**Product**
A radio-controlled foam pusher glider with a pan-tilt camera that shows the pilot the view ahead.

**Who needs it and why**
- Club beginners who want to fly by camera without building an aircraft.
- The buyer is an own-label importer for hobby shops. It reopens the price every year and expects cheap spares.
- Middle of the market: cost matters much, but it must fly well out of the box.

**Volume**
- 20,000 a year.

**Flying**
- Flies from a hand throw, with a stall at or below 8 m/s.
- Tends back to level when the sticks are let go.
- Full control up to 20 m/s; survives a 4 g pull-out.
- 11.1 V supply, 240 W at full throttle.
- 10 minutes of normal flying on a charge.
- Lands on its belly on short grass, outdoors, 0 to 40 °C.

**Size and mass**
- Span up to 1.55 m.
- Longest piece in the carton up to 1.05 m; the owner joins the airframe by hand.
- Up to 850 g ready to fly, with battery and video gear.

**Camera**
- Looks at least 70° to each side and 35° up and down.

**Must take**
- Flight pack 72 × 35 × 22 mm, 110 g, 1300 mAh.
- Camera body 21.4 × 15 × 22 mm, allow 20 g with its lens.
- Video transmitter on a 56 × 25 mm board, 3 W, 5.8 GHz.
- Six-channel 2.4 GHz receiver, 40 × 21 × 11 mm.

**Safety and service**
- The motor must not start at switch-on, and must stop on loss of signal.
- Battery changed in the field without tools.
- Propeller and motor replaced without cutting the airframe.

**The maker**
- A moulder of bead foam and small plastic parts.
- Its foam tools don't fill sections under 3 mm.
- Assemblers are seasonal, so parts must find their own places.

The designer's answer:

**How much wing, and how it comes apart**

The hand throw sets the wing. At 850 g and 8 m/s, with a lift coefficient of 1.1, I need 2 × 8.34 / (1.225 × 64 × 1.1) = 0.193 m². I take 1370 mm span and a 194 mm root chord, about 0.22 m² including the part inside the fuselage. An expected 750 g then stalls near 7 m/s. The long, narrow wing also helps the ten minutes, which allow a mean of 1.3 Ah × 60 / 10 = 7.8 A.

A one-piece wing is simplest and strongest, but at this span it can't go into a 1.05 m carton. So there are two panels, meeting inside the fuselage on a straight glass-fibre tube, 8 × 6 mm and 760 long. Plain dihedral would help a beginner, but 3° over the tube's 380 mm half length is a 20 mm rise, and the root is only 23 mm thick. I keep the panels flat and sweep up the outer 195 mm by about 83 mm. The tips have a little wash-out, so they stall last.

A 4 g pull-out at 750 g is 29 N, so I load each panel with 15 N at 290 mm from the centre. If the tube takes all of it, the moment is 4,350 N mm on a section modulus of 34.4 mm³, or 126 MPa. EN 13706 asks at least 170 MPa in bending of E17, its lower grade of pultruded glass fibre. Outboard of the tube's end the foam works alone, and that has to be tested.

The roots push into a slot in the fuselage. Crush ribs 0.4 mm high grip them, and a round knob on each root snaps into the other. The aileron leads plug into sockets in the flanks, under the wing.

**Where the propeller goes**

A belly landing wants the propeller high. A pusher at the end of the boom would also have a clean stream, but some 60 g of motor and adapter would move about 450 mm aft. That shifts the balance by 60 × 450 / 750 = 36 mm, nearly a fifth of the root chord. The 110 g pack would have to go 245 mm forward to cancel it, and its middle is already only 73 mm from the nose.

So the motor sits in a pod on a short pylon behind the wing's thickest part. The 152 mm propeller turns just behind the trailing edge, about 10 mm clear of the boom, where the fuselage's back steps down from 125 to 76 mm above the belly.

The price is a high thrust line. I cant the pod 4° nose down, which brings the line to 74 mm above the centre of mass instead of 85. At 7 N that is still 0.52 N m nose down. I estimate 0.65 N m from full up elevator at 8 m/s, so a beginner will feel the throttle in pitch. After a throw at full throttle that leaves 0.13 N m, a fifth of the elevator, to lift the nose. The pod must be canted further, by an angle to be worked out, and the pylon reshaped to suit.

The motor is a bought 2212 outrunner of 1900 rpm/V. I expect 0.07 N m at 17,000 rpm against its 0.1 N m rating, and 6 N of thrust for 16 A. Its hot base is screwed to a cross of glass-filled nylon, which keeps it off the ABS shells. Air enters by slots in the pod's nose and leaves round the shaft. The right shell and a separate foot are glued into the foam. The left shell is only screwed on, so it comes off for a new motor.

**Foam, and what it can't do**

Fuselage, wings and tail are steam-moulded bead foam, which suits the maker and 20,000 a year. The fuselage is two halves, since that opens the cabin, bays and wire channels to the mould. Ten pegs locate the halves for the assemblers. Bays have 2° of draft. A 5 × 3 carbon tube stiffens the boom. A 4 × 1 carbon strip on edge stiffens the tailplane: with 4.5 N on each side, 97 mm out from the boom, it would see 437 / 2.67 = 164 MPa if it worked alone.

I would like hinges moulded in one with the surfaces, but the tools fill nothing under 3 mm, and a web 3 mm thick and 3 mm long would stretch by 1.5 × 0.35 / 3 = 17% at 20° of travel. Each surface is therefore separate, with a 30° bevel, and hangs on two polyester films 0.05 mm thick. One lies flat across the gap and the other lines the V. This costs handwork on four surfaces.

Nylon horns stand with their holes over the hinge line. A backing plate on the far side has posts through the foam, so the screws pull plastic against plastic. All four surfaces use the same 9 g servo, with an 11.2 mm arm and a 16 mm horn. The elevator is the worst: 52 N mm at 25° and 20 m/s needs 52 × (11.2 cos 37°) / (16 cos 25°) = 32 N mm at the servo. It gives 50 continuously and 150 at stall. The ailerons need about 10 and the rudder about 6.

The tail servos sit in the fuselage's sides, just behind the cabin and near the balance point. Their 1 mm steel wires run in nylon sleeves bedded along the boom. The rudder's sleeve sweeps up on a 600 mm radius to reach the fin, which adds some friction.

**Looking round**

A camera in the nose would see best, but it would push the pack aft. The camera stands instead on a black ABS deck let into the back, with its lens 144 mm above the belly, looking over the nose. The pan servo is sunk into the deck and carries a bracket with a smaller tilt servo, whose spline carries the camera cradle. The servos' own bushes are the only bearings. At 4 g, 20 g on the full 28 mm lever asks 22 N mm of the tilt servo, against 27 continuous and 80 at stall. Pan turns ±80° and tilt ±40°. The leads hang in loops, so no slip ring is needed.

The transmitter is strapped to a routed spruce saddle, which needs no mould. A step in its top leaves 4 mm for the parts under the board.

**Power and wiring**

The pack lies in the nose, held by a strap and a foam stop. The stop's teeth fit notches 10 mm apart and shift the pack by up to 20 mm, which moves the balance by 3 mm. A 30 A controller feeds the motor, and its 5 V, 5 A regulator feeds receiver and servos. Six stalled servos and the 0.2 W receiver take 6 × 0.5 + 0.2 / 5 = 3.04 A. A 3 A regulator would be 0.04 A short, and a dip could cost all control. A fused filter feeds the video gear. The flight pack has no fuse, because a blown one would stop the servos too. Air enters by a ramp in the belly and leaves through the belly under the pylon.

**Putting it together**

The motor goes into its pod first, and the surfaces on to their hinges. Both fuselage halves are fitted out with servos, leads, pod and controller before they are glued shut. Tailplane, fin, sleeves and rods follow, then wings, electronics, deck and video gear, and the propeller last. In the field, the rubber band comes off, the deck lifts, the plug is parted, the foam stop lifts out and the strap draws the pack after it.

**Against the brief**

- Span: met, 1370 mm. Longest piece: met, 917 mm with the tail on.
- Mass: met on an estimate of 750 g: 280 g of foam, about 360 g of bought parts, the rest mouldings, leads and glue.
- Stall: near 7 m/s by calculation; to be tested, as is the return to level.
- Hand throw: missed at full throttle, which leaves only a fifth of the elevator to lift the nose; to be tested with the new cant.
- Control at 20 m/s: met for servo torque; flutter to be tested.
- 4 g: met for the spar; the foam beyond it to be tested.
- 240 W: missed by calculation, with about 19 A × 12.6 V = 239 W on a fresh pack before its voltage sags, and 16 A × 11.1 V = 178 W later; to be tested. The propeller needs more pitch, to draw 240 / 11.1 = 21.6 A; how much more is to be found by trial. A fresh pack then gives about 21.6 × 19 / 16 = 26 A. The controller is rated to hold 30 A, since a 25 A one would fall short, but this motor may hold only 22 A. The motor must be rated to hold 26 A too, and its heat be measured.
- Ten minutes: to be tested.
- Belly landing: the propeller's lowest point is 86 mm above the belly; wear and 0 to 40 °C to be tested.
- Camera angles: met for the mount's travel, ±80° and ±40° against 70° and 35°. Straight ahead, though, with the camera tilted 35° down, the nose hides all that lies more than about 19° below level. The camera must stand higher, or the buyer be asked whether a view past the nose's sides will do.
- The buyer's camera, transmitter and receiver: met, each has its seat. Pack: not shown, since draft leaves 35.3 mm of the bay's height for its 35 mm; the bay must grow by the tolerances of pack and foam.
- Safe start: met, the controller arms only at low throttle. Loss of signal: open, because the controller cuts the motor only if the receiver stops its throttle pulses or sends low throttle. The receiver's order must ask for that.
- Battery without tools: met.
- Joining by hand: met in layout; the slot's grip after many fittings to be tested.
- Propeller: met. Motor: nothing is cut, but drawing a new one's wires through the pylon to the cabin is to be tested.
- Parts that find their places: met for the fuselage halves by their pegs; missed for the hinge gaps, the tape pads in the cabin, and the places of the sleeves along their grooves and of the saddle along the back, which need jigs or stops in the foam.
- Foam of 3 mm or more: met at the trailing edges, 3.1 mm; the walls round the pockets are to be measured in the model.
- Price and spares: not costed. The taped hinges and the routed saddle are the first places to look.

The model that follows still has the old cant, motor, propeller, battery bay and camera height, and no stops for the parts that lack them. I hold its release until all of these are settled. The propeller's thrust decides how much cant is needed, and the room for a larger motor must still be checked.

design.py (build123d, millimetres) builds the pieces and their assembly, and ends with product, the parts list, where each made piece names the folder of its shop programs. Its other words: bodies: what moves as one, the first standing still; joins: how the copies of a body hold; joints: a tree, each at 0 in the pose drawn; loops: pins that close a linkage; cables: drawn only; order: each copy with the way it comes from, and how far; show: about six seconds of the product at work; bends: pressed aside as the other moves; yearly: how many are made in a year; spec: the ratings, loads, sizes and flows of such a product; drives: what moves each axis; tools: tool points with their payload; balances: it walks, flies, swims or balances. Part 1 of 3:

FILE: design.py
"""Foam pusher glider of 1370 mm span with a pan-tilt camera. x: toward the left wing tip, y: aft from the nose, z: up from the skid."""

import math
from bisect import bisect
from functools import cache

from build123d import *


# ---- Fuselage: y, half width, belly, height of the widest line, back, fullness of the upper half
HULL = [
    (0, 1, 53, 54, 55, 2.2), (1, 5, 49, 54, 58, 2.2), (3, 8, 46, 54, 62, 2.2), (10, 13, 39, 53, 68, 2.2),
    (25, 19, 30, 51, 76, 2.2), (50, 26, 22, 49, 83, 2.2), (90, 33, 14, 46, 90, 2.3), (140, 38, 8, 44, 97, 2.4),
    (190, 40, 4, 43, 109, 2.4), (245, 40, 1, 42, 117, 2.4), (300, 40, 1, 42, 117, 2.4), (350, 39, 2, 42, 117, 2.3),
    (400, 36, 5, 41, 122, 2.1), (440, 32, 7, 40, 125, 2), (462, 30, 9, 40, 122, 2), (472, 29, 10, 40, 115, 2),
    (477, 28, 11, 40, 99, 2), (481, 28, 11, 40, 84, 2.1), (490, 27, 12, 40, 76, 2.2), (520, 25, 15, 40, 73, 2.3),
    (580, 23, 17, 39, 64, 2.3), (660, 20, 18, 38, 58, 2.3), (740, 18, 18, 38, 56, 2.3), (790, 16, 17, 41, 57, 2.6),
    (815, 15, 9, 46, 61, 3), (838, 13, 0, 47, 61, 3), (856, 10, 9, 47, 59, 3), (865, 7, 22, 46, 55, 2.6),
    (869, 3, 36, 45, 51, 2.3)]  # the tail's shoulders are full, so that the tailplane has the boom's whole width for its seat
BELLY_FULLNESS = 2.7
FOAM_DRAFT = 2  # of bays, pockets and covers; seats that grip have none
COCKPIT = [(127, 110), (154, 68), (243, 76.5), (249.5, 125)]  # the deck's seat: y, z
FLOOR_Z, CEILING_Z = 20, 60  # cabin
BATTERY_BAY = (36, 150, 33, 69, 13)  # y0, y1, z0, z1, half width
CABIN = [(128, FLOOR_Z), (296, FLOOR_Z), (296, CEILING_Z), (241, CEILING_Z), (241, 90), (156, 90), (156, 72), (128, 72)]
CABIN_HALF = 25
REAR_BAY = (285, 442, 13)  # y0, y1, half width
WING_SOCKET_AT, WING_SOCKET = (38, 362, 55), (4.4, 10, 18)  # the aileron's socket in each flank, under the wing: its mouth, its sizes
MOTOR_WELL = (421, 437, 7)  # y0, y1, half width of the motor wires' way between the wing roots
AIR_INLET, AIR_INLET_HALF = [(98, 5), (122, 5), (122, 13), (140, 22), (140, 28), (129, 28), (98, 13)], 6  # ramp in the belly that cools pack and controller: y, z
AIR_OUTLET = (408, 432, 7)  # y0, y1, half width, through the belly
BOOM_POCKETS = [(490, 48, 30, 13, 15), (560, 48, 28, 10, 12), (630, 45, 26, 8, 9), (694, 44, 22, 6, 8)]  # y, z, half length, half height, depth
PEGS = [(75, 25), (100, 80), (215, 12), (280, 104), (380, 104), (370, 11), (462, 100), (596, 46), (770, 33), (836, 22)]
PEG_D, PEG_H = 7, 4
STIFFENER_D, STIFFENER_Y, STIFFENER_L, STIFFENER_Z = 5, 450, 370, 26
AERIAL_AT, AERIAL_D, AERIAL_L = (40.5, 235, 71), 4.5, 23
AERIAL_WAY = (272, 66.5, 5)  # y and z of the aerial's lead where it leaves under the wing, and the width of its groove

# ---- Wing: x, leading edge, trailing edge, height of the sole at each of them, thickness
SOLE_Z = 68
WING = [
    (42, 261, 455, SOLE_Z, SOLE_Z, 23), (490, 278, 438, SOLE_Z, SOLE_Z, 17), (530, 281, 435, 70, 70, 16),
    (570, 287, 431, 78, 79, 15), (605, 299, 426, 90, 92, 14), (635, 316, 421, 107, 109, 13),
    (660, 338, 415, 127, 129, 11), (676, 361, 408, 143, 144, 9), (682, 377, 403, 148, 149, 7), (685, 388, 399, 151, 151, 4)]  # the tips have a degree of wash-out, and stall last
CLARK_Y_UPPER = [(100, 0), (90, 2.8), (80, 5.22), (70, 7.35), (60, 9.15), (50, 10.52), (40, 11.4), (30, 11.7), (20, 11.36), (10, 9.6), (5, 7.9), (1.25, 5.45), (0, 3.5)]
CLARK_Y_LOWER = [(1.25, 1.93), (5, 0.93), (10, 0.42), (20, 0)]
CLARK_Y_DEPTH = 11.7
EDGE_T, TIP_EDGE_T = 3.1, 4.6  # trailing edges, as thin as foam fills; the second is measured upright on the steep tip
SPAR_D, SPAR_L, SPAR_Y, SPAR_Z = 8, 760, 320, 78
SPAR_PLAY, SPAR_RELIEF = 0.3, 300  # the spar bears at both ends of each wing, and has play over this length between, so that it slides in
COVER_W, COVER_T, COVER_X0, COVER_X1 = 36, 8, 14, 394
COVER_X = (COVER_X0 + COVER_X1) / 2
LEAD_Y, LEAD_W, LEAD_OUT = 332, 9, (64, 352)  # the aileron lead's channel, and x and y where it opens in the sole, outside the fuselage
KEY_Y, KEY_D, KEY_BARB = (286, 385), 16, 0.8  # interlocking knobs of the roots
SLOT_RIB_Y, SLOT_RIB_W, SLOT_RIB_H, SLOT_LEAD_IN = (261, 312, 362, 408, 455), 4, 0.4, 6  # crush ribs round the slot grip the roots
SLOT_WAIST, SLOT_DRAFT = 22, 1.5  # the slot widens both ways from the x at which the mould's halves meet in it
AILERON_X, AILERON_CHORD, AILERON_HORN_X = (128, 452), 25, 163
AILERON_SERVO_AHEAD = 72  # of the hinge

# ---- Tailplane (x) and fin (z): station, leading edge, trailing edge, thickness
TAIL_Z = 56
TAILPLANE = [(0, 797, 917, 9), (20, 797, 917, 9), (80, 799, 914, 9), (135, 802, 912, 8), (182, 812, 908, 8), (214, 828, 903, 7), (234, 846, 898, 6), (244, 864, 892, 5), (247, 876, 886, 4)]
ELEVATOR_Y, ELEVATOR_HALF, ELEVATOR_HORN_X = 876, 183, 10.5
FIN = [(57, 734, 887, 15), (63, 746, 887, 12), (73, 759, 887, 10), (95, 775, 887, 9), (120, 789, 886, 9), (150, 802, 885, 8), (186, 816, 881, 8), (209, 825, 873, 7), (220, 834, 865, 5), (224, 845, 856, 4)]
TAIL_SPAR, TAIL_SPAR_Y = (360, 1, 4), 838  # a carbon strip on edge, let into the underside
FIN_FOOT_Z, FIN_HEEL_Y, FIN_SOLE_Y = 44, 812, 851  # the foot keys into boom and tailplane as far as its heel; behind that the fin stands on the tailplane
RUDDER_Y, RUDDER_Z, RUDDER_HORN_Z = 854, (68, 184), 77

# ---- Hinges and linkages
TAPE_W, TAPE_INNER_W, TAPE_T = 19, 12, 0.05
HINGE_GAP, END_GAP, BEVEL = 0.5, 1, 30
GRIP, GRIP_SQUEEZE = 6, 0.4  # between a horn and its backing plate, and by how much the foam there is thicker
HORN_U, HORN_L, HORN_W, HORN_BASE_T, HORN_T = 10.5, 10, 14, 1.5, 1.6  # the base's middle behind the hinge, its sizes, the blade
HORN_HOLES, HORN_HOLE_D, HORN_SCREW_V, HORN_SCREW_D = (11, 16), 2.2, 4.2, 2.4
BACKING_T, POST_D, POST_HOLE_D, POST_PILOT_D = 1.5, 4.6, 4.8, 1.7  # the plate's two posts pass through the foam and bear on the horn
WIRE_D, WIRE_R, Z_BEND, Z_TAIL, WIRE_END, WIRE_CHAMFER = 1, 2, 3, 6, 8, 0.2
CLAMP_D, CLAMP_L, CLAMP_WIRE_Z, CLAMP_HOLE_D, CLAMP_THREAD_L, CLAMP_DRILL_L = 6, 7, 3, 1.2, 4.5, 5.4
CLAMP_PIN_D, CLAMP_PIN_L, CLAMP_GROOVE_Z, CLAMP_GROOVE_D, CLAMP_GROOVE_W = 2, 3.2, 1.8, 1.5, 0.45  # for a DIN 6799 clip 1.5
SET_SCREW_L = 4  # M3
SLEEVE_D, SLEEVE_BORE, SLEEVE_Y0, SLEEVE_LIFT = 3, 2, 372, 0.35
ELEVATOR_SLEEVE_L, RUDDER_SLEEVE_Y1 = 455, 810
TAIL_SERVO_Y, TAIL_SERVO_Z, TAIL_WIRE_X = 326, 50, 31
RUDDER_BEND, RUDDER_BEND_R = (-13, 720, 45), 600  # the rudder's sleeve sweeps up out of its groove toward the horn
SLEEVE_BOSS = (24, 12)  # on the fin's right side; the end of that sleeve is glued into it
ARM_POCKET = [(8, 0), (18, -12), (14, -20)]  # half width, and height from the output: room for a tail servo's arm at 45 degrees

# ---- Servos: case length, width, over the ears, ear thickness, hole pitch, hole, case above and below the ears' underside,
# axis from the near end, collar diameter and height, spline diameter and height, horn screw
SERVO_9G = dict(l=22.8, w=12.2, ears=32.3, ear_t=2.5, pitch=27.8, hole=2, up=6.8, down=15.9, axis=6.1, collar=11.6, collar_h=4, spline=4.8, spline_h=3, screw=2)
SERVO_5G = dict(l=20, w=8.6, ears=27.5, ear_t=1.5, pitch=24, hole=1.8, up=4.5, down=13.5, axis=5, collar=8.2, collar_h=3, spline=3.9, spline_h=2.6, screw=1.6)
SPLINE_TEETH, SPLINE_DEPTH, SPLINE_LEAD_IN, HUB_GAP, HUB_FLOOR = 20, 0.2, 0.3, 0.5, 1.2
OUTPUT_THREAD_L = 4
ARM_T, ARM_REACH, ARM_HOLES = 1.5, 18, (8.6, 11.2, 13.7, 16.2)
SERVO_TORQUE, TILT_TORQUE, SERVO_SPEED = 0.15, 0.08, 500  # N m at stall, degrees a second

# ---- Motor pod: y, radius
THRUST_Z, THRUST_TILT = 162, 4  # the pod is canted nose down about the propeller's seat, which aims the thrust nearer to the centre of mass
POD = [(404, 0), (406, 5), (412, 10), (422, 14), (435, 16.8), (448, 17.6), (462, 16.8), (470, 14.8), (475, 12)]
POD_WALL, POD_MOUTH_R, POD_DRAFT = 1.4, 9.5, 0.03
PYLON = [(114, 404, 455, 7.5), (123, 407, 454, 7.5), (133, 415, 456, 7.5), (143, 421, 465, 7.5), (153, 424, 471, 7.5)]  # z, front, rear, half thickness
PYLON_FOOT = (407, 444, 100, 123, 9)  # y0, y1, z0, z1, half width
POD_SCREWS, POD_SEAT_X = [(420, 130), (440, 130)], 4  # from the left, raised above the seam
POD_SEAM_Z = 125.5  # the left shell ends above the foam, so that it comes off for a new motor
MOUNT_SCREW_Y, MOUNT_SCREW_R, MOUNT_SEAT_X = 470.8, 9.3, 3.2  # two screws from the right shut the pod's tail and clamp the motor plate's lugs
EGG_PINS, FOOT_PINS = [(407.5, 162), (430, 175.5)], [(410, 103), (441, 103)]
WIRE_GUARD = (440, 457, 14.8, 1.1)  # a floor between the bell and the motor's wires: y0, y1, depth under the shaft, thickness
VENTS, VENT_PITCH, VENT_W, VENT_Y = 7, 3.2, 1.4, (409, 418)
PLATE_Y, PLATE_T, PLATE_D, PLATE_BORE = 463, 2, 29.6, 7
LUG_T, LUG_R, LUG_HOLE_D, LUG_DRAFT, LUG_ROOT = 2.5, 2.5, 2.4, 0.6, (4.2, 12.7)  # last: radii between which a lug stands on the plate
PLATE_HOLE_D = 3.2
SCALLOP_R, SCALLOP_FLOOR, RIB_GAP = 10, 9, 14  # cooling air passes the plate by four scallops, and its groove by four gaps
MOTOR_WASHER = (7, 3.2, 0.5)  # ISO 7089 M3
MOTOR_D, MOTOR_L, MOTOR_BASE_D, MOTOR_SHAFT_D, MOTOR_SHAFT_L = 27.7, 26, 25.6, 3.175, 17  # 2212 outrunner
MOTOR_HOLES = [(8, 0), (-8, 0), (0, 9.5), (0, -9.5)]  # M3 at 16 and 19
MOTOR_HOLE_TURN = 45
STATOR_D, STATOR_Z, STATOR_L, TUBE_D, TUBE_L, BELL_Z = 22, 8, 12, 9.4, 20, 6.5  # 12 teeth, 14 magnets
BEARING_D, BEARING_W, BEARING_Z = 7.94, 3.57, (0.4, 16.4)  # R2-5

# ---- Propeller 6 x 4 and its bought collet adapter
PROP_Y, PROP_HUB_D, PROP_HUB_T, PROP_BORE, PROP_PITCH = 486, 13, 7.5, 5.1, 102
BLADE = [(4, 7, 4.5), (10, 8, 3.6), (18, 11.5, 2.8), (28, 15, 2.2), (40, 15.5, 1.8), (52, 13.5, 1.5), (64, 10, 1.2), (72, 6.5, 1), (76, 2.5, 0.9)]  # radius, width seen along the shaft, thickness
BLADE_RISE = 6.5  # most that a blade takes up along the shaft
COLLET_Y, COLLET_D, COLLET_LAND, COLLET_CONE, COLLET_L, COLLET_BORE, COLLET_BORE_L = 471, 7.5, 2, 9, 33, MOTOR_SHAFT_D, 10
STUD_D, STUD_THREAD_L, SLIT_W, SLIT_L = 5, 13, 0.5, 10  # M5 left-hand, which the propeller's drag tightens, and the slit that lets the jaws shut
DRIVER_D, DRIVER_L, DRIVER_NECK_D, DRIVER_STEP, DRIVER_BORE = 14, 11, 11, (2, 5), 5.2
SERRATIONS, SERRATION_DEPTH = 12, 0.5  # V-grooves that grip the propeller's hub and carry its torque
WASHER_D, WASHER_T = 14, 1.5
SPINNER_D, SPINNER_L, SPINNER_THREAD_L, SPINNER_DRILL_L, SPINNER_BAR = 11, 22, 10.5, 12.5, (16.5, 2)  # last: place and size of the tommy bar's hole
SPINNER_BARREL, SPINNER_TIP_R = 6, 1.5

# ---- Deck and camera mount
DECK_T, DECK_WALL, DECK_SLOT = 5, 1.5, (229, 16, 9)  # depth of the skirt, wall; y, width and length of the cable slot, which passes the transmitter's plug
DECK_RIB_Y, DECK_RIB_H, DECK_RIB_T = (172, 228), 9, 1.4
CRUSH_Y, CRUSH_W, CRUSH_H = (182, 200, 218), 2, 0.7  # beads on the ribs that bite into the foam
PAN_Y, PLINTH_Z, TILT_Z, TILT_EARS_X = 207, 79.2, 116, 1.2
BRACKET_HUB_D, BRACKET_FOOT_D, BRACKET_FOOT_T, FRAME_T, FRAME_RAIL, CHEEK_L, CRADLE_T, CRADLE_FLOOR = 8, 22, 2.2, 4, 2, 15, 2.4, 1.8
CAMERA_W, CAMERA_Y, CAMERA_Z, LENS_D, LENS_L = 22, (-8, 7), 144, 15, 18  # y from the tilt axis
CAMERA_SCREWS, CAMERA_THREAD_L = (-4, 4), 4.5
BAND_W, BAND_T, FRONT_BAND_Y = 4, 0.9, 164
REAR_BAND = [(261, -5), (260, 50), (256, 72), (253, 125)]  # y, z

# ---- Video transmitter on its saddle
SADDLE_Y, SADDLE_L, SADDLE_W, SADDLE_Z, SADDLE_R = 278, 58, 32, 117, 38
SADDLE_TOP, SADDLE_STEP = (7, 11), 36  # heights over the back, front and rear; where the step is
STRAP_Y, STRAP_W, STRAP_T, STRAP_SLOT_H = 23, 12, 1.2, 2
VTX_Y, VTX_L, VTX_W, VTX_T, VTX_CAN = 281, 56, 25, 1.6, (22, 50, 7)
VTX_PORTS, VTX_PLUG_Y = (-5.5, 5.5), -7
WHIP_Y, WHIP_L, WHIP_D = 371, 86, 9

# ---- Electrics in the cabin: x and y of each on the floor, and sizes
PAD_T = 1
BATTERY_Y, BATTERY, BATTERY_R = 73.3, (22, 72, 35), 2
PULL_W, PULL_T, PULL_Z, PULL_TAB = 20, 0.8, 41, (15, 196)  # a strap round the pack's nose draws it out: width, thickness, lower edge, x and y of its free end
BATTERY_PAD, BATTERY_PAD_Y = (PULL_W, 26, 2), 163  # hook tape on the left wall, which keeps that strap taut
STOP_T, STOP_TOP, STOP_GRIP = 12, 63, (157, 169)  # a foam stop behind the pack: thickness, top of its nose, y0 and y1 of its handle, which the deck keeps down
NOTCH_Y, NOTCH_L, NOTCH_DEEP, NOTCHES = 145, 5, 4, 4  # its two teeth stand in any two of these, which shifts the pack by 20 for balance
XT60_AT, BALANCE_AT = (15, 168), (15, 141)
ESC_AT, ESC = (-11, 264), (24, 45, 11)
RECEIVER_AT, RECEIVER = (13, 225), (21, 40, 11)
FILTER_AT, FILTER, FILTER_R = (161, 33), (20, 42, 1.6), 2  # y and z on the right wall
CHANNELS, PORT_DEEP = ["throttle", "aileron", "elevator", "rudder", "pan", "tilt"], 6
BULLETS, BULLET_Y, BULLET_D, BULLET_L = [(-20, 42), (-17, 47.5), (-14, 42)], 219, 5, 22  # x and z; they hang in their wires under the deck
PIN_PITCH, PLUG, PLUG_GRIP = 2.54, (2.5, 7.8, 14), 0.02  # last: by how much a socket is narrower than its plug, a side
XH_PITCH, XH_L, XH_H, XH_DEEP, XH_OUT = 2.5, 11.5, 6.1, 5.5, 2.5  # JST XH side-entry sockets, and how far a plug goes in and stands out


# ======================================================================== outer shapes

def row_at(rows, s):
    """The row at station s, on curves that pass through all rows and never overshoot them."""
    k = min(max(bisect([r[0] for r in rows], s) - 1, 0), len(rows) - 2)
    step = rows[k + 1][0] - rows[k][0]
    t = (s - rows[k][0]) / step

    def slope(i, j):
        spans = [(rows[m + 1][0] - rows[m][0], rows[m + 1][j] - rows[m][j]) for m in (i - 1, i) if 0 <= m < len(rows) - 1]
        (h0, d0), (h1, d1) = spans[0], spans[-1]
        return 3 * (h0 + h1) / ((h0 + 2 * h1) * h0 / d0 + (2 * h0 + h1) * h1 / d1) if d0 * d1 > 0 else 0

    return (s, *((1 + 2 * t) * (1 - t) ** 2 * rows[k][j] + t * (1 - t) ** 2 * step * slope(k, j)
                 + t * t * (3 - 2 * t) * rows[k + 1][j] + t * t * (t - 1) * step * slope(k + 1, j) for j in range(1, len(rows[0]))))


def stations(rows, most):
    """The rows, with more between them where they lie further apart than most."""
    out = []
    for a, b in zip(rows, rows[1:]):
        parts = math.ceil(math.hypot(b[0] - a[0], max(abs(v - u) for u, v in zip(a[1:], b[1:]))) / most)
        out += [row_at(rows, a[0] + (b[0] - a[0]) * k / parts) for k in range(parts)]
    return out + [rows[-1]]


def fair(points, **more):
    return Edge.make_spline([Vector(p) for p in points], parameters=list(range(len(points))), **more)


def closed(*edges):
    """The edges, and a straight line from the end of the last back to the start of the first."""
    return Wire([*edges, Edge.make_line(edges[-1] @ 1, edges[0] @ 0)])


def outline(plane, points, r=0):
    with BuildSketch(plane) as shape:
        Polygon(*points, align=None)
        if r:
            fillet(shape.vertices(), r)
    return shape.sketch


def window(plane, u0, u1, v0, v1, r=0):
    return outline(plane, [(u0, v0), (u1, v0), (u1, v1), (u0, v1)], r)


def bent(corners, radii):
    """A path through corners, each rounded by its radius."""
    edges, here = [], corners[0]
    for before, corner, after, r in zip(corners, corners[1:], corners[2:], radii):
        a, b = (corner - before).normalized(), (after - corner).normalized()
        cut = r * math.tan(math.radians(a.get_angle(b)) / 2)
        edges += [Edge.make_line(here, corner - a * cut), Edge.make_tangent_arc(corner - a * cut, a, here := corner + b * cut)]
    return Wire([*edges, Edge.make_line(here, corners[-1])])


def hull_points(row, grow=0):
    """The left side of the fuselage at one row, from the belly up to the back."""
    y, half, belly, mid, back, full = row
    points = []
    for k in range(-8, 9):
        c, s, n = abs(math.cos(k * math.pi / 16)), math.sin(k * math.pi / 16), full if k > 0 else BELLY_FULLNESS
        r = (c ** n + abs(s) ** n) ** (-1 / n)
        points.append(Vector((half + grow) * c * r if abs(k) < 8 else 0, y, mid + ((back - mid if k > 0 else mid - belly) + grow) * s * r))
    return points


def hull_section(row, grow=0, whole=False):
    points = hull_points(row, grow)
    if whole:
        return Wire([Edge.make_spline(points + [Vector(-p.X, p.Y, p.Z) for p in points[-2:0:-1]], periodic=True, parameters=list(range(33)))])
    return closed(fair(points, tangents=[Vector(points[1].X, 0, 0), Vector(-points[-2].X, 0, 0)], scale=False))


@cache
def hull():
    """The left half of the fuselage, solid."""
    return Solid.make_loft([hull_section(row) for row in stations(HULL, 20)])


def hull_piece(y0, y1, grow=0, count=7):
    """A length of the whole fuselage, grown or shrunk."""
    return Solid.make_loft([hull_section(row_at(HULL, y0 + (y1 - y0) * k / (count - 1)), grow, True) for k in range(count)])


def wing_section(row, thinner=0):
    x, lead, trail, z_lead, z_trail, thick = row
    at = lambda u, h, lip=0: Vector(x, lead + (trail - lead) * u / 100, z_lead + (z_trail - z_lead) * u / 100 + thick * h / CLARK_Y_DEPTH + lip)
    ordinates, edge = CLARK_Y_UPPER + CLARK_Y_LOWER, min(EDGE_T + (z_trail - SOLE_Z) / 35, TIP_EDGE_T) - 2 * thinner
    run = [0]
    for a, b in zip(ordinates, ordinates[1:]):
        run.append(run[-1] + math.dist(a, b))
    skin = Edge.make_spline([at(u, h, edge * (u / 100) ** 3) for u, h in CLARK_Y_UPPER] + [at(u, h) for u, h in CLARK_Y_LOWER], parameters=run)
    return closed(skin, Edge.make_line(skin @ 1, at(100, 0)))


@cache
def wing_blank():
    """The left wing with its aileron: a parallel root, a tapered panel and the upswept tip."""
    with BuildPart() as wing:
        add(Solid.make_loft([wing_section(row) for row in ((-KEY_D, *WING[0][1:]), *WING[:2])], ruled=True))
        add(Solid.make_loft([wing_section(row) for row in stations(WING, 14) if row[0] >= WING[1][0]]))
    return wing.part


def tail_section(row, place):
    """A symmetric section; place turns station, y and thickness into a point."""
    s, lead, trail, thick = row
    spots = [1, 0.85, 0.7, 0.5, 0.3, 0.15, 0.06, 0.015]
    half = lambda u: thick / 2 * min((1 - (1 - u / 0.3) ** 2) ** 0.5 if u < 0.3 else 1, 1) - (thick - EDGE_T) / 2 * (max(u - 0.3, 0) / 0.7) ** 2.4
    form = [(u, half(u)) for u in spots] + [(0, 0)] + [(u, -half(u)) for u in spots[::-1]]
    run = [math.copysign(math.sqrt(u), -h) for u, h in form]
    return closed(Edge.make_spline([Vector(place(s, lead + (trail - lead) * u, h)) for u, h in form], parameters=run))


def lying(x, y, t):
    return x, y, TAIL_Z + t


def standing(z, y, t):
    return t, y, z


@cache
def tailplane_blank():
    rows = stations(TAILPLANE, 20)
    return Solid.make_loft([tail_section(row, lying) for row in [(-r[0], *r[1:]) for r in rows[:0:-1]] + rows])


def tail_seat():
    return Solid.make_loft([tail_section((x, *TAILPLANE[0][1:]), lying) for x in (-20, 30)], ruled=True)


def fin_foot(top):
    return Solid.make_loft([tail_section((z, *FIN[0][1:]), standing) for z in (FIN_FOOT_Z, top)], ruled=True)


@cache
def fin_blank():
    with BuildPart() as fin:
        add(Solid.make_loft([tail_section(row, standing) for row in stations(FIN, 12)]))
        add(fin_foot(FIN[0][0]))
    return fin.part


# ======================================================================== where hinges, servos and rods lie
# A hinge's frame: origin on the hinge line at the horn, x aft, y along the hinge, z out of the face that carries tape and horn.

SWEEP = math.atan2(WING[0][2] - WING[1][2], WING[1][0] - WING[0][0])
AILERON_Y = WING[0][2] - (AILERON_HORN_X - WING[0][0]) * math.tan(SWEEP) - AILERON_CHORD
AILERON_HINGE = {s: Plane((s * AILERON_HORN_X, AILERON_Y, SOLE_Z), (s * math.sin(SWEEP), math.cos(SWEEP), 0), (0, 0, -1)) for s in (1, -1)}
AILERON_SPAN = tuple(x - AILERON_HORN_X for x in AILERON_X)
ELEVATOR_HINGE = Plane((ELEVATOR_HORN_X, ELEVATOR_Y, TAIL_Z - GRIP / 2), (0, 1, 0), (0, 0, -1))
ELEVATOR_SPAN = (-ELEVATOR_HALF - ELEVATOR_HORN_X, ELEVATOR_HALF - ELEVATOR_HORN_X)
RUDDER_HINGE = Plane((-GRIP / 2, RUDDER_Y, RUDDER_HORN_Z), (0, 1, 0), (-1, 0, 0))
RUDDER_SPAN = (RUDDER_HORN_Z - RUDDER_Z[1], RUDDER_HORN_Z - RUDDER_Z[0])
# Each surface: its frame, the horn's hole, the side on which the clamp sits, the hole of the servo's arm, its throw in degrees
SURFACES = {
    "left aileron": (AILERON_HINGE[1], HORN_HOLES[1], 1, ARM_HOLES[1], 20),
    "right aileron": (AILERON_HINGE[-1], HORN_HOLES[1], -1, ARM_HOLES[1], 20),
    "elevator": (ELEVATOR_HINGE, HORN_HOLES[1], 1, ARM_HOLES[1], 25),
    "rudder": (RUDDER_HINGE, HORN_HOLES[1], -1, ARM_HOLES[1], 25)}
CLAMP_SHOULDER = HORN_T / 2 + 0.1
WIRE_V = CLAMP_SHOULDER + CLAMP_WIRE_Z
spline_top = lambda s: s["up"] + s["collar_h"] + s["spline_h"]
ARM_MID = spline_top(SERVO_9G) + HUB_FLOOR - ARM_T / 2
SERVO_SUNK = SERVO_9G["w"] / 2 + 0.2


def spot(frame, *local):
    return frame.from_local_coords(local)


def clamp_frame(name):
    frame, hole, side, _, _ = SURFACES[name]
    return Plane(spot(frame, 0, side * CLAMP_SHOULDER, hole), frame.x_dir, frame.y_dir * side)


def servo_frame(name):
    """Origin on the underside of the ears, z along the output, x toward the lead's end."""
    frame, _, side, _, _ = SURFACES[name]
    if "aileron" in name:
        return Plane(spot(frame, -AILERON_SERVO_AHEAD, side * (WIRE_V - Z_BEND - ARM_MID), -SERVO_SUNK), -frame.x_dir, frame.y_dir * side)
    return Plane((side * (TAIL_WIRE_X + Z_BEND - ARM_MID), TAIL_SERVO_Y, TAIL_SERVO_Z), (0, 1, 0), (side, 0, 0))


def arm_frame(name):
    """The servo's frame, turned so that x points down along the arm."""
    return Plane(servo_frame(name).origin, (0, 0, -1), servo_frame(name).z_dir)


def arm_pin(name):
    return spot(arm_frame(name), SURFACES[name][3], 0, ARM_MID)


def rod_corners(name):
    """A pushrod's corners in the aircraft, from the tail of its Z-bend to its end behind the clamp."""
    out, pin, clamp = servo_frame(name).z_dir * Z_BEND, arm_pin(name), spot(clamp_frame(name), 0, 0, CLAMP_WIRE_Z)
    if "aileron" in name:
        way = (clamp - pin - out).normalized()
        return [pin - out - way * Z_TAIL, pin - out, pin + out, clamp + way * WIRE_END]
    aft = Vector(0, 1, 0)
    tail = [Vector(RUDDER_BEND), clamp - aft * 12] if name == "rudder" else [clamp - aft * 16]
    return [pin + out - aft * Z_TAIL, pin + out, pin - out, *tail, clamp + aft * WIRE_END]


def sleeve_corners(name, start=SLEEVE_Y0, past=0):
    """A sleeve's corners in the aircraft. The elevator's is straight, and lies toward the middle of its rod's sway."""
    a, b, c = rod_corners(name)[2:5]
    at = lambda p, q, y: p + (q - p) * ((y - p.Y) / (q.Y - p.Y))
    if name == "rudder":
        return [at(a, b, start), b, at(b, c, RUDDER_SLEEVE_Y1 + past)]
    lift = Vector(0, 0, SLEEVE_LIFT)
    return [at(a, b, start) + lift, at(a, b, SLEEVE_Y0) + (b - a).normalized() * (ELEVATOR_SLEEVE_L + past) + lift]


def facing_out(name, at, way):
    """z along a sleeve, x out of the fuselage's side."""
    side = SURFACES[name][2]
    return Plane(at, Vector(side, 0, 0) - way * way.X * side, way)


def sleeve_frame(name):
    a, b = sleeve_corners(name)[:2]
    return facing_out(name, a, (b - a).normalized())


def wing_socket_frame(side):
    """At the socket's mouth, z out of the flank."""
    return Plane((side * WING_SOCKET_AT[0], *WING_SOCKET_AT[1:]), (0, 0, 1), (side, 0, 0))


# ======================================================================== foam

def hinge_cut(frame, span, land=True):
    """What a wing, tailplane or fin loses to its control surface, with the flat land for the tape."""
    with BuildPart() as cut:
        extrude(window(frame, -HINGE_GAP, 60, span[0] - END_GAP, span[1] + END_GAP), 20, both=True)
        if land:
            extrude(window(frame, -TAPE_W / 2 - 0.5, 0, span[0] - END_GAP, span[1] + END_GAP), 20)
    return cut.part


def control_surface(blank, frame, span, land=True):
    """The flap, bevelled so that it can fold, with parallel seats for horn and backing plate."""
    across = Plane(spot(frame, 0, span[1], 0), frame.x_dir, -frame.y_dir)
    nose = [(HINGE_GAP, 8), (HINGE_GAP, -1), (HINGE_GAP + 11 * math.tan(math.radians(BEVEL)), -12), (60, -12), (60, 8)]
    seat = lambda w, front: window(frame.offset(w), front, HORN_U + HORN_L / 2 + 0.3, -HORN_W / 2 - 0.3, HORN_W / 2 + 0.3, 1)
    with BuildPart() as flap:
        extrude(outline(across, nose), span[1] - span[0])
        add(blank, mode=Mode.INTERSECT)
        if land:
            extrude(window(frame, -1, TAPE_W / 2 + 0.5, span[0] - 1, span[1] + 1), 5, mode=Mode.SUBTRACT)
            extrude(seat(0, 0), 5, mode=Mode.SUBTRACT)
        extrude(seat(-GRIP - GRIP_SQUEEZE, 0), -5, mode=Mode.SUBTRACT)
        with BuildSketch(frame):
            with Locations((HORN_U, HORN_SCREW_V), (HORN_U, -HORN_SCREW_V)):
                Circle(POST_HOLE_D / 2)
        extrude(amount=8, both=True, mode=Mode.SUBTRACT)
    return flap.part


def servo_pocket(frame, reach):
    """Room for a servo that lies on its side, open toward the frame's +y."""
    s, play = SERVO_9G, 0.1
    near, far, ear = s["axis"] + play, s["axis"] - s["l"] - play, (s["ears"] - s["l"]) / 2
    top, hub = s["up"] + s["collar_h"] + play, ARM_MID + 3
    plan = [(far, -s["down"] - play), (near, -s["down"] - play), (near, -play), (near + ear, -play), (near + ear, s["ear_t"] + 0.5), (near, s["ear_t"] + 0.5),
            (near, top), (near + 5, top), (near + 5, hub), (-near - 5, hub), (-near - 5, top), (far, top), (far, s["ear_t"] + 0.5), (far - ear, s["ear_t"] + 0.5), (far - ear, -play), (far, -play)]
    with BuildPart() as pocket:
        extrude(outline(Plane(spot(frame, 0, -s["w"] / 2, 0), frame.x_dir, -frame.y_dir), plan), -reach, taper=-FOAM_DRAFT)
    return pocket.part


def wing_root_cuts(side):
    """The root's end with its knob and socket, and the well for the motor's wires."""
    knob_y, socket_y = KEY_Y[::side]
    reach = math.sqrt(KEY_D * KEY_BARB - KEY_BARB ** 2)
    with BuildPart() as cuts:
        with BuildSketch(Plane.XY.offset(SOLE_Z - 5)):
            add(window(Plane.XY, -30, 0, 240, 470))
            with Locations((-reach, knob_y)):
                Circle(KEY_D / 2, mode=Mode.SUBTRACT)
            with Locations((reach, socket_y)):
                Circle(KEY_D / 2)
            add(window(Plane.XY, -MOTOR_WELL[2], MOTOR_WELL[2], *MOTOR_WELL[:2], 3))
        extrude(amount=40)
    return cuts.part


def spar_bed(x0, x1):
    """The room for the spar from x0 to x1, about the middle of its cover."""
    r, wide, half = SPAR_D / 2, (SPAR_D + SPAR_PLAY) / 2, SPAR_RELIEF / 2
    with BuildPart() as bed:
        revolve(outline(Plane.XY, [(x0, 0), (x0, r), (-half, r), (5 - half, wide), (half - 5, wide), (half, r), (x1, r), (x1, 0)]), Axis.X)
    return bed.part


@cache
def wing_pockets():
    """All that is sunk into the sole: cover recess, spar and lead channels, servo pocket."""
    under, servo = Plane.XY.offset(SOLE_Z - 2), servo_frame("left aileron")
    lead_x = spot(servo, 0, 0, 4 - SERVO_9G["down"]).X
    (x0, y1), y0 = LEAD_OUT, LEAD_Y - LEAD_W / 2
    channel = [(x0 - LEAD_W / 2, y0), (lead_x + 3, y0), (lead_x + 3, servo.origin.Y - 4), (lead_x - 13, servo.origin.Y - 4), (lead_x - 13, y0 + LEAD_W),
               (x0 + LEAD_W / 2, y0 + LEAD_W), (x0 + LEAD_W / 2, y1), (x0 - LEAD_W / 2, y1)]
    with BuildPart() as pockets:
        extrude(window(under, COVER_X0, COVER_X1, SPAR_Y - COVER_W / 2, SPAR_Y + COVER_W / 2, 6), COVER_T + 2, taper=FOAM_DRAFT)
        with Locations(Location((COVER_X, SPAR_Y, SPAR_Z), (-90, 0, 0))):
            add(spar_bed(-COVER_X, SPAR_L / 2 + SPAR_PLAY - COVER_X))
        extrude(window(under, -1, SPAR_L / 2 + 1, SPAR_Y - SPAR_D / 2 - 2 * SPAR_PLAY, SPAR_Y + SPAR_D / 2 + 2 * SPAR_PLAY), SPAR_Z - SOLE_Z + 2, taper=FOAM_DRAFT)
        extrude(outline(under, channel), COVER_T + 6, taper=FOAM_DRAFT)
        add(servo_pocket(servo, 15))
    return pockets.part


@cache
def wing(side):
    """A wing as it lies on the left; the two differ in their knobs."""
    with BuildPart() as panel:
        add(wing_blank())
        add(wing_root_cuts(side), mode=Mode.SUBTRACT)
        add(wing_pockets(), mode=Mode.SUBTRACT)
        add(hinge_cut(AILERON_HINGE[1], AILERON_SPAN, land=False), mode=Mode.SUBTRACT)
    return panel.part


def mirrored(shape):
    with BuildPart() as other:
        mirror(shape, Plane.YZ)
    return other.part


def make_left_wing():
    return wing(1)


def make_right_wing():
    return mirrored(wing(-1))


@cache
def make_left_aileron():
    return control_surface(wing_blank(), AILERON_HINGE[1], AILERON_SPAN, land=False)


def make_right_aileron():
    return mirrored(make_left_aileron())


def make_spar_cover():
    length = COVER_X1 - COVER_X0 - 0.3
    with BuildPart() as cover:
        with BuildSketch():
            RectangleRounded(length, COVER_W - 0.3, 6)
        extrude(amount=COVER_T, taper=FOAM_DRAFT)
        with Locations((0, 0, SPAR_Z - SOLE_Z)):
            add(spar_bed(-length / 2, length / 2), mode=Mode.SUBTRACT)
    return cover.part


def fin_socket():
    with BuildPart() as socket:
        add(fin_foot(TAIL_Z + 10))
        extrude(window(Plane.YZ, FIN_HEEL_Y, 900, 0, 100), 20, both=True, mode=Mode.SUBTRACT)
    return socket.part


def sleeve_groove(name):
    """A sleeve's bed from the servo on, open toward its own side of the aircraft."""
    r, deep = SLEEVE_D / 2, 15
    mouth = r + deep * math.tan(math.radians(FOAM_DRAFT))
    path = bent(sleeve_corners(name, TAIL_SERVO_Y, 25), [RUDDER_BEND_R])
    section = closed(Edge.make_line((deep, mouth, 0), (0, r, 0)), Edge.make_three_point_arc((0, r, 0), (-r, 0, 0), (0, -r, 0)), Edge.make_line((0, -r, 0), (deep, -mouth, 0)))
    steps = 30 if name == "rudder" else 1
    return Solid.make_loft([facing_out(name, path @ (k / steps), path % (k / steps)) * section for k in range(steps + 1)])


def make_tailplane():
    with BuildPart() as tailplane:
        add(tailplane_blank())
        add(fin_socket(), mode=Mode.SUBTRACT)
        add(hinge_cut(ELEVATOR_HINGE, ELEVATOR_SPAN), mode=Mode.SUBTRACT)
        with Locations((0, TAIL_SPAR_Y, TAIL_Z)):
            Box(TAIL_SPAR[0] + 1, TAIL_SPAR[1], 2 * TAIL_SPAR[2], align=(Align.CENTER, Align.CENTER, Align.MAX), mode=Mode.SUBTRACT)
    return tailplane.part


def make_elevator():
    return control_surface(tailplane_blank(), ELEVATOR_HINGE, ELEVATOR_SPAN)


def sleeve_boss():
    a, b = sleeve_corners("rudder")[1:]
    middle = b - (b - a).normalized() * (SLEEVE_BOSS[0] / 2 - 2)
    with BuildPart() as boss:
        with BuildSketch(Plane((0, middle.Y, middle.Z), (0, b.Y - a.Y, b.Z - a.Z), (-1, 0, 0))):
            SlotOverall(*SLEEVE_BOSS)
        extrude(amount=SLEEVE_D / 2 - middle.X, taper=FOAM_DRAFT)
        add(sleeve_groove("rudder"), mode=Mode.SUBTRACT)
    return boss.part


def make_fin():
    with BuildPart() as under:
        add(tail_seat())
        extrude(window(Plane.YZ, FIN_HEEL_Y - 5, 900, 0, TAIL_Z), 15, both=True)
        split(bisect_by=Plane.XZ.offset(-FIN_HEEL_Y), keep=Keep.BOTTOM)
    with BuildPart() as fin:
        add(fin_blank())
        add(under.part, mode=Mode.SUBTRACT)
        extrude(window(Plane.YZ, FIN_SOLE_Y, 900, 0, RUDDER_Z[0] - END_GAP), 20, both=True, mode=Mode.SUBTRACT)
        add(hinge_cut(RUDDER_HINGE, RUDDER_SPAN), mode=Mode.SUBTRACT)
        add(sleeve_boss())
    return fin.part


def make_rudder():
    return control_surface(fin_blank(), RUDDER_HINGE, RUDDER_SPAN)


def aerial_way(plane, floor):
    y, _, width = AERIAL_WAY
    return window(plane, y - width / 2, y + width / 2, floor, SPAR_Z)


def wing_slot(way):
    """The slot for the wing roots with its crush ribs, outside (1) or inside (-1) its waist."""
    _, lead, trail, _, _, thick = WING[0]
    reach = 28

    def loft_through(*steps):
        """Each step: how far from the waist, and by how much the section there is smaller than the root."""
        return Solid.make_loft([wing_section((SLOT_WAIST + way * run, lead + less, trail - less, SOLE_Z + less, SOLE_Z + less, thick - 2 * less), less) for run, less in steps], ruled=True)

    crest = [(0, SLOT_RIB_H), (SLOT_LEAD_IN, -SLOT_RIB_H), (reach + 1, -2)] if way > 0 else [(0, SLOT_RIB_H), (reach + 1, SLOT_RIB_H)]
    with BuildPart() as ribs:
        for y in SLOT_RIB_Y:
            extrude(window(Plane.YZ.offset(SLOT_WAIST), y - SLOT_RIB_W / 2, y + SLOT_RIB_W / 2, SOLE_Z - 3, SOLE_Z + thick + 3), way * reach)
        add(loft_through(*crest), mode=Mode.SUBTRACT)
    with BuildPart() as slot:
        add(loft_through((0, 0), (reach, -reach * math.tan(math.radians(SLOT_DRAFT)))))
        add(ribs.part, mode=Mode.SUBTRACT)
    return slot.part


def fuselage_openings(side):
    """What the outer half of the mould forms: cockpit, the wing slot's mouth, tail seat, servo pocket and the sleeve's groove."""
    name, s, through = "elevator" if side > 0 else "rudder", SERVO_9G, Plane.YZ.offset(-10)
    y, z, ears_x = TAIL_SERVO_Y, TAIL_SERVO_Z, abs(servo_frame(name).origin.X)
    near, far, half, ear = y + s["axis"] + 0.1, y + s["axis"] - s["l"] - 0.1, s["w"] / 2 + 0.1, (s["ears"] - s["l"]) / 2
    fan = [(y + u, z + v) for u, v in ARM_POCKET[::-1]] + [(y - u, z + v) for u, v in ARM_POCKET]
    with BuildPart() as cuts:
        extrude(outline(through, [*COCKPIT, (COCKPIT[0][0], COCKPIT[-1][1])]), 60)
        add(wing_slot(1))
        add(tail_seat())
        extrude(window(through, TAILPLANE[0][1] + 4, 900, TAIL_Z, 80), 40)
        extrude(window(Plane.YZ.offset(REAR_BAY[2] - 1), far, near, z - half, z + half), ears_x - REAR_BAY[2] + 2, taper=-FOAM_DRAFT)
        extrude(window(Plane.YZ.offset(ears_x), far - ear, near + ear, z - half - 0.4, z + half + 0.4), 30, taper=-FOAM_DRAFT)
        extrude(outline(Plane.YZ.offset(TAIL_WIRE_X - 1.7), fan, 2), 20, taper=-FOAM_DRAFT)
        add(sleeve_groove(name) if side > 0 else mirrored(sleeve_groove(name)))
        if side > 0:
            extrude(aerial_way(through, AERIAL_WAY[1] - 1.5), 60)
    return cuts.part


def fuselage_hollows(side):
    """What the inner half of the mould forms."""
    joint, socket = Plane.YZ.offset(-1), wing_socket_frame(1)
    bays = [(window(joint, *BATTERY_BAY[:4], 3), BATTERY_BAY[4]), (outline(joint, CABIN, 4), CABIN_HALF), (window(joint, *REAR_BAY[:2], FLOOR_Z, CEILING_Z, 6), REAR_BAY[2]),
            (outline(joint, AIR_INLET), AIR_INLET_HALF), (window(joint, *AIR_OUTLET[:2], 0, FLOOR_Z + 5), AIR_OUTLET[2]),
            (window(joint, *MOTOR_WELL[:2], CEILING_Z - 10, PYLON_FOOT[2] + 2), MOTOR_WELL[2])]
    bays += [(window(joint, y, y + NOTCH_L, FLOOR_Z - NOTCH_DEEP, FLOOR_Z + 1), STOP_T / 2) for y in range(NOTCH_Y, NOTCH_Y + 2 * NOTCH_L * NOTCHES, 2 * NOTCH_L)]
    with BuildPart() as hollows:
        for shape, half in bays:
            extrude(shape, half + 1, dir=(1, 0, 0), taper=FOAM_DRAFT)
        add(wing_slot(-1))
        with BuildSketch(socket.offset(2)):
            Rectangle(*WING_SOCKET[:2])
        extrude(amount=REAR_BAY[2] - socket.origin.X - 3)
        add(pylon_foot(top=PYLON[2][0]))
        add(pylon())
        add(fin_socket())
        for y, z, long, high, deep in BOOM_POCKETS:
            with BuildSketch(joint):
                with Locations((y, z)):
                    SlotOverall(2 * long, 2 * high)
            extrude(amount=deep + 1, taper=5 * FOAM_DRAFT)
        with Locations(Location((0, STIFFENER_Y + STIFFENER_L / 2, STIFFENER_Z), (90, 0, 0))):
            Cylinder(STIFFENER_D / 2, STIFFENER_L + 1)
        if side > 0:
            extrude(aerial_way(joint, CEILING_Z - 5), CABIN_HALF + 1)
        else:
            with Locations(*[Location((0, y, z), (0, 90, 0)) for y, z in PEGS]):
                Cylinder(PEG_D / 2 + 0.05, 2 * PEG_H + 1)
    return hollows.part


def fuselage_pegs():
    with BuildPart() as pegs:
        with BuildSketch(Plane.YZ):
            with Locations(*PEGS):
                Circle(PEG_D / 2)
        extrude(amount=-PEG_H)
        chamfer(pegs.edges().filter_by(GeomType.CIRCLE).group_by(Axis.X)[0], 1)
    return pegs.part


@cache
def fuselage_half(side):
    """A half as it lies on the left."""
    with BuildPart() as half:
        add(hull())
        add(fuselage_openings(side), mode=Mode.SUBTRACT)
        add(fuselage_hollows(side), mode=Mode.SUBTRACT)
        if side > 0:
            add(fuselage_pegs())
    return half.part


def make_left_fuselage():
    return fuselage_half(1)


def make_right_fuselage():
    return mirrored(fuselage_half(-1))


# ======================================================================== motor pod

CANT = Location((0, PROP_Y, THRUST_Z), (THRUST_TILT, 0, 0)) * Pos(0, -PROP_Y, -THRUST_Z)  # for the egg and all that is on the shaft
EGG_SIDE = Plane(CANT * Plane.YZ.location)
SHAFT = Axis((0, PROP_Y, THRUST_Z), EGG_SIDE.x_dir)


def canted(y, z, x=0):
    return spot(EGG_SIDE, y, z, x)


MOUNT_SCREWS = [tuple(canted(MOUNT_SCREW_Y, THRUST_Z + k * MOUNT_SCREW_R))[1:] for k in (1, -1)]
POD_PINS = [tuple(canted(*pin))[1:] for pin in EGG_PINS] + FOOT_PINS


def pod_egg(wall=0):
    """The left half of the egg, or with wall of the room in it."""
    profile = Edge.make_spline([Vector(0, y, THRUST_Z + r) for y, r in POD], tangents=[Vector(0, 0, 1), Vector(0, 0.8, -0.6)], scale=False)
    if wall:
        inward = lambda t: profile @ t + (profile % t).cross(Vector(1, 0, 0)) * wall
        profile = Edge.make_spline([inward(k * 0.99 / 16) for k in range(17)], tangents=[profile % 0, profile % 0.99], scale=False)
    end = profile @ 1
    face = Face(closed(profile, Edge.make_line(end, (0, end.Y + 1, THRUST_Z))))
    with BuildPart() as egg:
        revolve(CANT * face, SHAFT, 180)
    return egg.part


def pylon(wall=0):
    """The left half of the strut, or with wall of the room in it."""
    sections = []
    for z, front, rear, half in PYLON:
        front, rear, half = front + 1.3 * wall, rear - 1.3 * wall, half - wall
        points, floor = [], z == PYLON[0][0]
        for t in (k * math.pi / 10 for k in range(11)):
            x = round(half * math.sin(t) * (1 + math.cos(t) ** 2 / 4), 6)
            points.append((x, (front + rear) / 2 - (rear - front) / 2 * math.cos(t), z + floor * (wall + x * POD_DRAFT)))
        way = Vector(1, 0, floor * POD_DRAFT) * (1.25 * half * math.pi / 10)
        sections.append(closed(fair(points, tangents=[way, -way], scale=False)))
    return Solid.make_loft(sections)


def pylon_foot(wall=0, top=PYLON_FOOT[3]):
    """The left half of the block that is glued into the hump, or with wall of the room in it."""
    y0, y1, z0, _, half = PYLON_FOOT
    with BuildPart() as foot:
        extrude(window(Plane.YZ, y0 + wall, y1 - wall, z0 + wall, top - wall, 2.5 - wall), half - wall, taper=1)
    return foot.part


@cache
def pod_outside():
    with BuildPart() as outside:
        add(pod_egg())
        add(pylon())
        add(pylon_foot())
    return outside.part


@cache
def pod_room():
    """The room in a shell, with the shaft's opening and the wires' way out."""
    with BuildPart() as room:
        add(pod_egg(POD_WALL))
        add(pylon(POD_WALL))
        add(pylon_foot(POD_WALL))
        revolve(window(EGG_SIDE, POD[-1][0] - 4, POD[-1][0] + 1, THRUST_Z, THRUST_Z + POD_MOUTH_R), SHAFT, 180)
        extrude(window(Plane.YZ, *MOTOR_WELL[:2], PYLON_FOOT[2], PYLON_FOOT[2] + 5), MOTOR_WELL[2] - 2)
    return room.part


def pod_fittings(side):
    """The groove for the motor plate, the wires' guard, and screw and pin bosses, before they are trimmed to the shell."""
    rib, play, (y0, y1, under, thick) = 1, 0.05, WIRE_GUARD
    flank = [(PLATE_D / 2 + play, play), (MOTOR_BASE_D / 2 + 0.4, play + 0.15), (MOTOR_BASE_D / 2 + 0.4, rib), (18, rib + 0.4)]  # radius, and distance from the plate
    groove = [(r, PLATE_Y - gap) for r, gap in flank] + [(r, PLATE_Y + PLATE_T + gap) for r, gap in flank[::-1]]
    with BuildPart() as fittings:
        revolve(outline(EGG_SIDE, [(y, THRUST_Z + r) for r, y in groove]), SHAFT, 180)
        for half, deep, draft in ((25, RIB_GAP / 2, 0), (RIB_GAP / 2, 25, 1)):
            extrude(window(EGG_SIDE, PLATE_Y - 4, PLATE_Y + PLATE_T + 4, THRUST_Z - half, THRUST_Z + half), deep, taper=draft, mode=Mode.SUBTRACT)
        extrude(window(EGG_SIDE.offset(9), y0, y1, THRUST_Z - under - thick - 0.16, THRUST_Z - under), -9, taper=0.5)
        with BuildSketch(Plane.YZ.offset(12)):
            with Locations(*POD_SCREWS):
                Circle(3.7 if side > 0 else 2.7)
            with Locations(*POD_PINS):
                Circle(2)
        extrude(amount=-12, taper=1)
        with BuildSketch(Plane.YZ.offset(14)):
            with Locations(*MOUNT_SCREWS):
                Circle(2.7 if side > 0 else 3.5)
        extrude(amount=LUG_T / 2 - 14, taper=1)
        if side > 0:
            with BuildSketch(Plane.YZ):
                with Locations(*MOUNT_SCREWS):
                    Circle(0.9)
            extrude(amount=8.5, taper=0.7, mode=Mode.SUBTRACT)
    return fittings.part


def pod_openings(side):
    """Cooling slots and screw holes, formed from outside."""
    with BuildPart() as openings:
        with BuildSketch(EGG_SIDE.offset(3)):
            for k in range(VENTS):
                z = (k - (VENTS - 1) / 2) * VENT_PITCH
                with Locations((sum(VENT_Y) / 2 + z * z / 18, THRUST_Z + z)):
                    SlotOverall(VENT_Y[1] - VENT_Y[0], VENT_W)
        extrude(amount=17)
        with BuildSketch(Plane.YZ):
            with Locations(*POD_SCREWS):
                Circle(1.2 if side > 0 else 0.8)
            if side < 0:
                with Locations(*MOUNT_SCREWS):
                    Circle(1.2)
        extrude(amount=12, taper=-0.7)
        with BuildSketch(Plane.YZ.offset(POD_SEAT_X if side > 0 else MOUNT_SEAT_X)):
            with Locations(*(POD_SCREWS if side > 0 else MOUNT_SCREWS)):
                Circle(2.2)
        extrude(amount=12, taper=-1)
    return openings.part

def pod_pins(side):
    """The pins of the left shell and foot, or the right shell's holes for them."""
    with BuildPart() as pins:
        with BuildSketch(Plane.YZ):
            with Locations(*POD_PINS):
                Circle(0.9 if side > 0 else 1)
        extrude(amount=-2 if side > 0 else 2.4)
        if side > 0:
            chamfer(pins.edges().filter_by(GeomType.CIRCLE).group_by(Axis.X)[0], 0.3)
    return pins.part


@cache
def pod_hollow(side):
    with BuildPart() as hollow:
        add(pod_room())
        add(pod_fittings(side), mode=Mode.SUBTRACT)
    return hollow.part


@cache
def pod_shell(side):
    with BuildPart() as shell:
        add(pod_outside())
        add(pod_hollow(side), mode=Mode.SUBTRACT)
        add(pod_openings(side), mode=Mode.SUBTRACT)
        add(pod_pins(side), mode=Mode.ADD if side > 0 else Mode.SUBTRACT)
    return shell.part


def beyond_seam(way):
    """All that lies above (1) or below (-1) the seam of the left side, whose edges have draft."""
    edge = lambda x: (x, POD_SEAM_Z + way * (0.05 + x * POD_DRAFT))
    with BuildPart() as room:
        extrude(outline(Plane.XZ.offset(-POD[0][0] + 5), [edge(0), edge(30), (30, POD_SEAM_Z + way * 60), (-5, POD_SEAM_Z + way * 60), (-5, edge(0)[1])]), 90, dir=(0, 1, 0))
    return room.part


def left_pod_piece(way):
    with BuildPart() as piece:
        add(pod_shell(1))
        add(beyond_seam(way), mode=Mode.INTERSECT)
    return piece.part


def make_left_pod_shell():
    return left_pod_piece(1)


def make_pod_foot():
    return left_pod_piece(-1)


def make_right_pod_shell():
    return mirrored(pod_shell(-1))


def turned(points, degrees):
    c, s = math.cos(math.radians(degrees)), math.sin(math.radians(degrees))
    return [(x * c - y * s, x * s + y * c) for x, y in points]


PLATE_HOLES = turned(MOTOR_HOLES, MOTOR_HOLE_TURN)
LUG_EYE = MOUNT_SCREW_Y - PLATE_Y


def make_motor_plate():
    """A cross of four arms that lie in the pod's groove, with two lugs that its screws clamp."""
    inner, outer = LUG_ROOT
    with BuildPart() as lugs:
        with BuildSketch(Plane.YZ):
            Polygon((inner, 0), (outer, 0), (outer, PLATE_T), (MOUNT_SCREW_R + LUG_R, LUG_EYE), (MOUNT_SCREW_R - LUG_R, LUG_EYE), (inner, PLATE_T), align=None)
            with Locations((MOUNT_SCREW_R, LUG_EYE)):
                Circle(LUG_R)
                Circle(LUG_HOLE_D / 2, mode=Mode.SUBTRACT)
            mirror(about=Plane.YZ)
        extrude(amount=LUG_T, both=True)
        with BuildSketch(Plane.XZ):
            Trapezoid(LUG_T + 2 * LUG_EYE * math.tan(math.radians(LUG_DRAFT)), 2 * LUG_EYE, 90 - LUG_DRAFT, align=(Align.CENTER, Align.MIN))
        extrude(amount=PLATE_D / 2, both=True, mode=Mode.INTERSECT)
    with BuildPart() as plate:
        with BuildSketch():
            Circle(PLATE_D / 2)
            Circle(PLATE_BORE / 2, mode=Mode.SUBTRACT)
            with Locations(*PLATE_HOLES):
                Circle(PLATE_HOLE_D / 2, mode=Mode.SUBTRACT)
            with PolarLocations(SCALLOP_FLOOR + SCALLOP_R, 4):
                Circle(SCALLOP_R, mode=Mode.SUBTRACT)
        extrude(amount=PLATE_T)
        add(lugs.part)
    return plate.part


def turned_part(profile):
    """A solid of revolution about z from (radius, z) corners."""
    with BuildPart() as part:
        revolve(outline(Plane.XZ, profile), Axis.Z)
    return part.part


# The motor: its mounting face is z = 0, the bell lies above, the shaft comes out below

def make_motor_base():
    with BuildPart() as base:
        with BuildSketch():
            Circle(MOTOR_BASE_D / 2)
            with PolarLocations(10, 4, MOTOR_HOLE_TURN):
                Circle(2.2, mode=Mode.SUBTRACT)
        extrude(amount=3.5)
        Cylinder(TUBE_D / 2, TUBE_L, align=(Align.CENTER, Align.CENTER, Align.MIN))
        Cylinder(3, 2 * TUBE_L, mode=Mode.SUBTRACT)
        with Locations((0, 0, BEARING_Z[0] + BEARING_W - 2.5), (0, 0, BEARING_Z[1] + 2.5)):
            Cylinder(BEARING_D / 2, 5, mode=Mode.SUBTRACT)
        with Locations(*MOTOR_HOLES):
            Cylinder(1.5, 7, mode=Mode.SUBTRACT)
    return base.part


def make_motor_stator():
    with BuildPart() as stator:
        with BuildSketch(Plane.XY.offset(STATOR_Z)):
            Circle(STATOR_D / 2)
            Circle(STATOR_D / 2 - 0.9, mode=Mode.SUBTRACT)
            with PolarLocations(STATOR_D / 2, 12, 15):
                Rectangle(3, 1.4, mode=Mode.SUBTRACT)
            Circle(TUBE_D / 2 + 1.4)
            with PolarLocations(8, 12):
                Rectangle(5, 1.6)
            Circle(TUBE_D / 2, mode=Mode.SUBTRACT)
        extrude(amount=STATOR_L)
        with Locations((0, 0, STATOR_Z + STATOR_L / 2)):
            with PolarLocations(8.2, 12):
                Box(3.2, 3.2, STATOR_L + 4)  # coils
    return stator.part


def make_motor_bell():
    r, shaft = MOTOR_D / 2, MOTOR_SHAFT_D / 2
    with BuildPart() as bell:
        add(turned_part([(0, -MOTOR_SHAFT_L), (shaft - 0.3, -MOTOR_SHAFT_L), (shaft, 0.3 - MOTOR_SHAFT_L), (shaft, -0.3), (2.6, -0.3), (2.6, 0.3), (shaft, 0.3),  # shaft and circlip
                         (shaft, TUBE_L + 0.1), (2.4, TUBE_L + 0.1), (2.4, TUBE_L + 1), (4, TUBE_L + 1), (4, MOTOR_L - 2), (r - 3.5, MOTOR_L - 2), (r - 1, MOTOR_L - 4.5), (r - 1, BELL_Z),
                         (r, BELL_Z), (r, MOTOR_L - 4), (r - 4, MOTOR_L), (0, MOTOR_L)]))
        with Locations((0, 0, STATOR_Z + STATOR_L / 2)):
            with PolarLocations(STATOR_D / 2 + 1.15, 14):
                Box(1.7, 4, STATOR_L + 1)  # magnets
        with Locations((0, 0, MOTOR_L)):
            with PolarLocations(7.2, 5):
                Cylinder(2.4, 5, mode=Mode.SUBTRACT)
    return bell.part


def make_motor_bearing():
    with BuildPart() as bearing:
        with BuildSketch():
            Circle(BEARING_D / 2)
            Circle(MOTOR_SHAFT_D / 2 + 0.02, mode=Mode.SUBTRACT)
        extrude(amount=BEARING_W)
    return bearing.part


# Propeller and adapter: z points aft along the shaft

def blade_edges(row):
    """Leading and trailing edge (y, z) of the blade that lies along +x."""
    r, width, _ = row
    rise = min(width * PROP_PITCH / (2 * math.pi * r), BLADE_RISE * min(r / BLADE[2][0], 1))
    return (-width / 2, (PROP_HUB_T - rise) / 2), (width / 2, (PROP_HUB_T + rise) / 2)


def blade_section(row):
    (y0, z0), (y1, z1) = blade_edges(row)
    thick, land = row[2], 0.35
    spots = [1, 0.8, 0.55, 0.3, 0.12, 0.03]
    half = lambda u: (thick / 2 - land * 0.6) * 2.6 * math.sqrt(u) * (1 - u) + land * u ** 0.4
    form = [(u, -1.2 * half(u)) for u in spots] + [(0, 0)] + [(u, 0.8 * half(u)) for u in spots[::-1]]
    return closed(Edge.make_spline([Vector(row[0], y0 + (y1 - y0) * u, z0 + (z1 - z0) * u + h) for u, h in form], parameters=[math.copysign(math.sqrt(u), h) for u, h in form]))


def make_propeller():
    blade = Solid.make_loft([blade_section(row) for row in BLADE])
    with BuildPart() as propeller:
        add(turned_part([(0, 0), (PROP_HUB_D / 2 - 0.1, 0), (PROP_HUB_D / 2, PROP_HUB_T / 2), (PROP_HUB_D / 2 - 0.1, PROP_HUB_T), (0, PROP_HUB_T)]).rotate(Axis.Z, 90))
        with PolarLocations(0, 2):
            add(blade)
        Cylinder(PROP_BORE / 2, 3 * PROP_HUB_T, mode=Mode.SUBTRACT)
    return propeller.part


def collet_radius(z):
    return COLLET_D / 2 - (COLLET_D - STUD_D) / 2 * (z - COLLET_LAND) / COLLET_CONE


DRILL_POINT = math.tan(math.radians(31))  # of a 118 degree drill, for each mm of radius


def make_collet():
    bore = COLLET_BORE / 2
    with BuildPart() as collet:
        add(turned_part([(bore, 0), (COLLET_D / 2 - 0.3, 0), (COLLET_D / 2, 0.3), (COLLET_D / 2, COLLET_LAND), (STUD_D / 2, COLLET_LAND + COLLET_CONE), (STUD_D / 2, COLLET_L - 0.6),
                         (STUD_D / 2 - 0.6, COLLET_L), (0, COLLET_L), (0, COLLET_BORE_L + bore * DRILL_POINT), (bore, COLLET_BORE_L)]))
        Box(2 * COLLET_D, SLIT_W, 2 * SLIT_L, mode=Mode.SUBTRACT)
    return collet.part


DRIVER_Y = PROP_Y - DRIVER_L
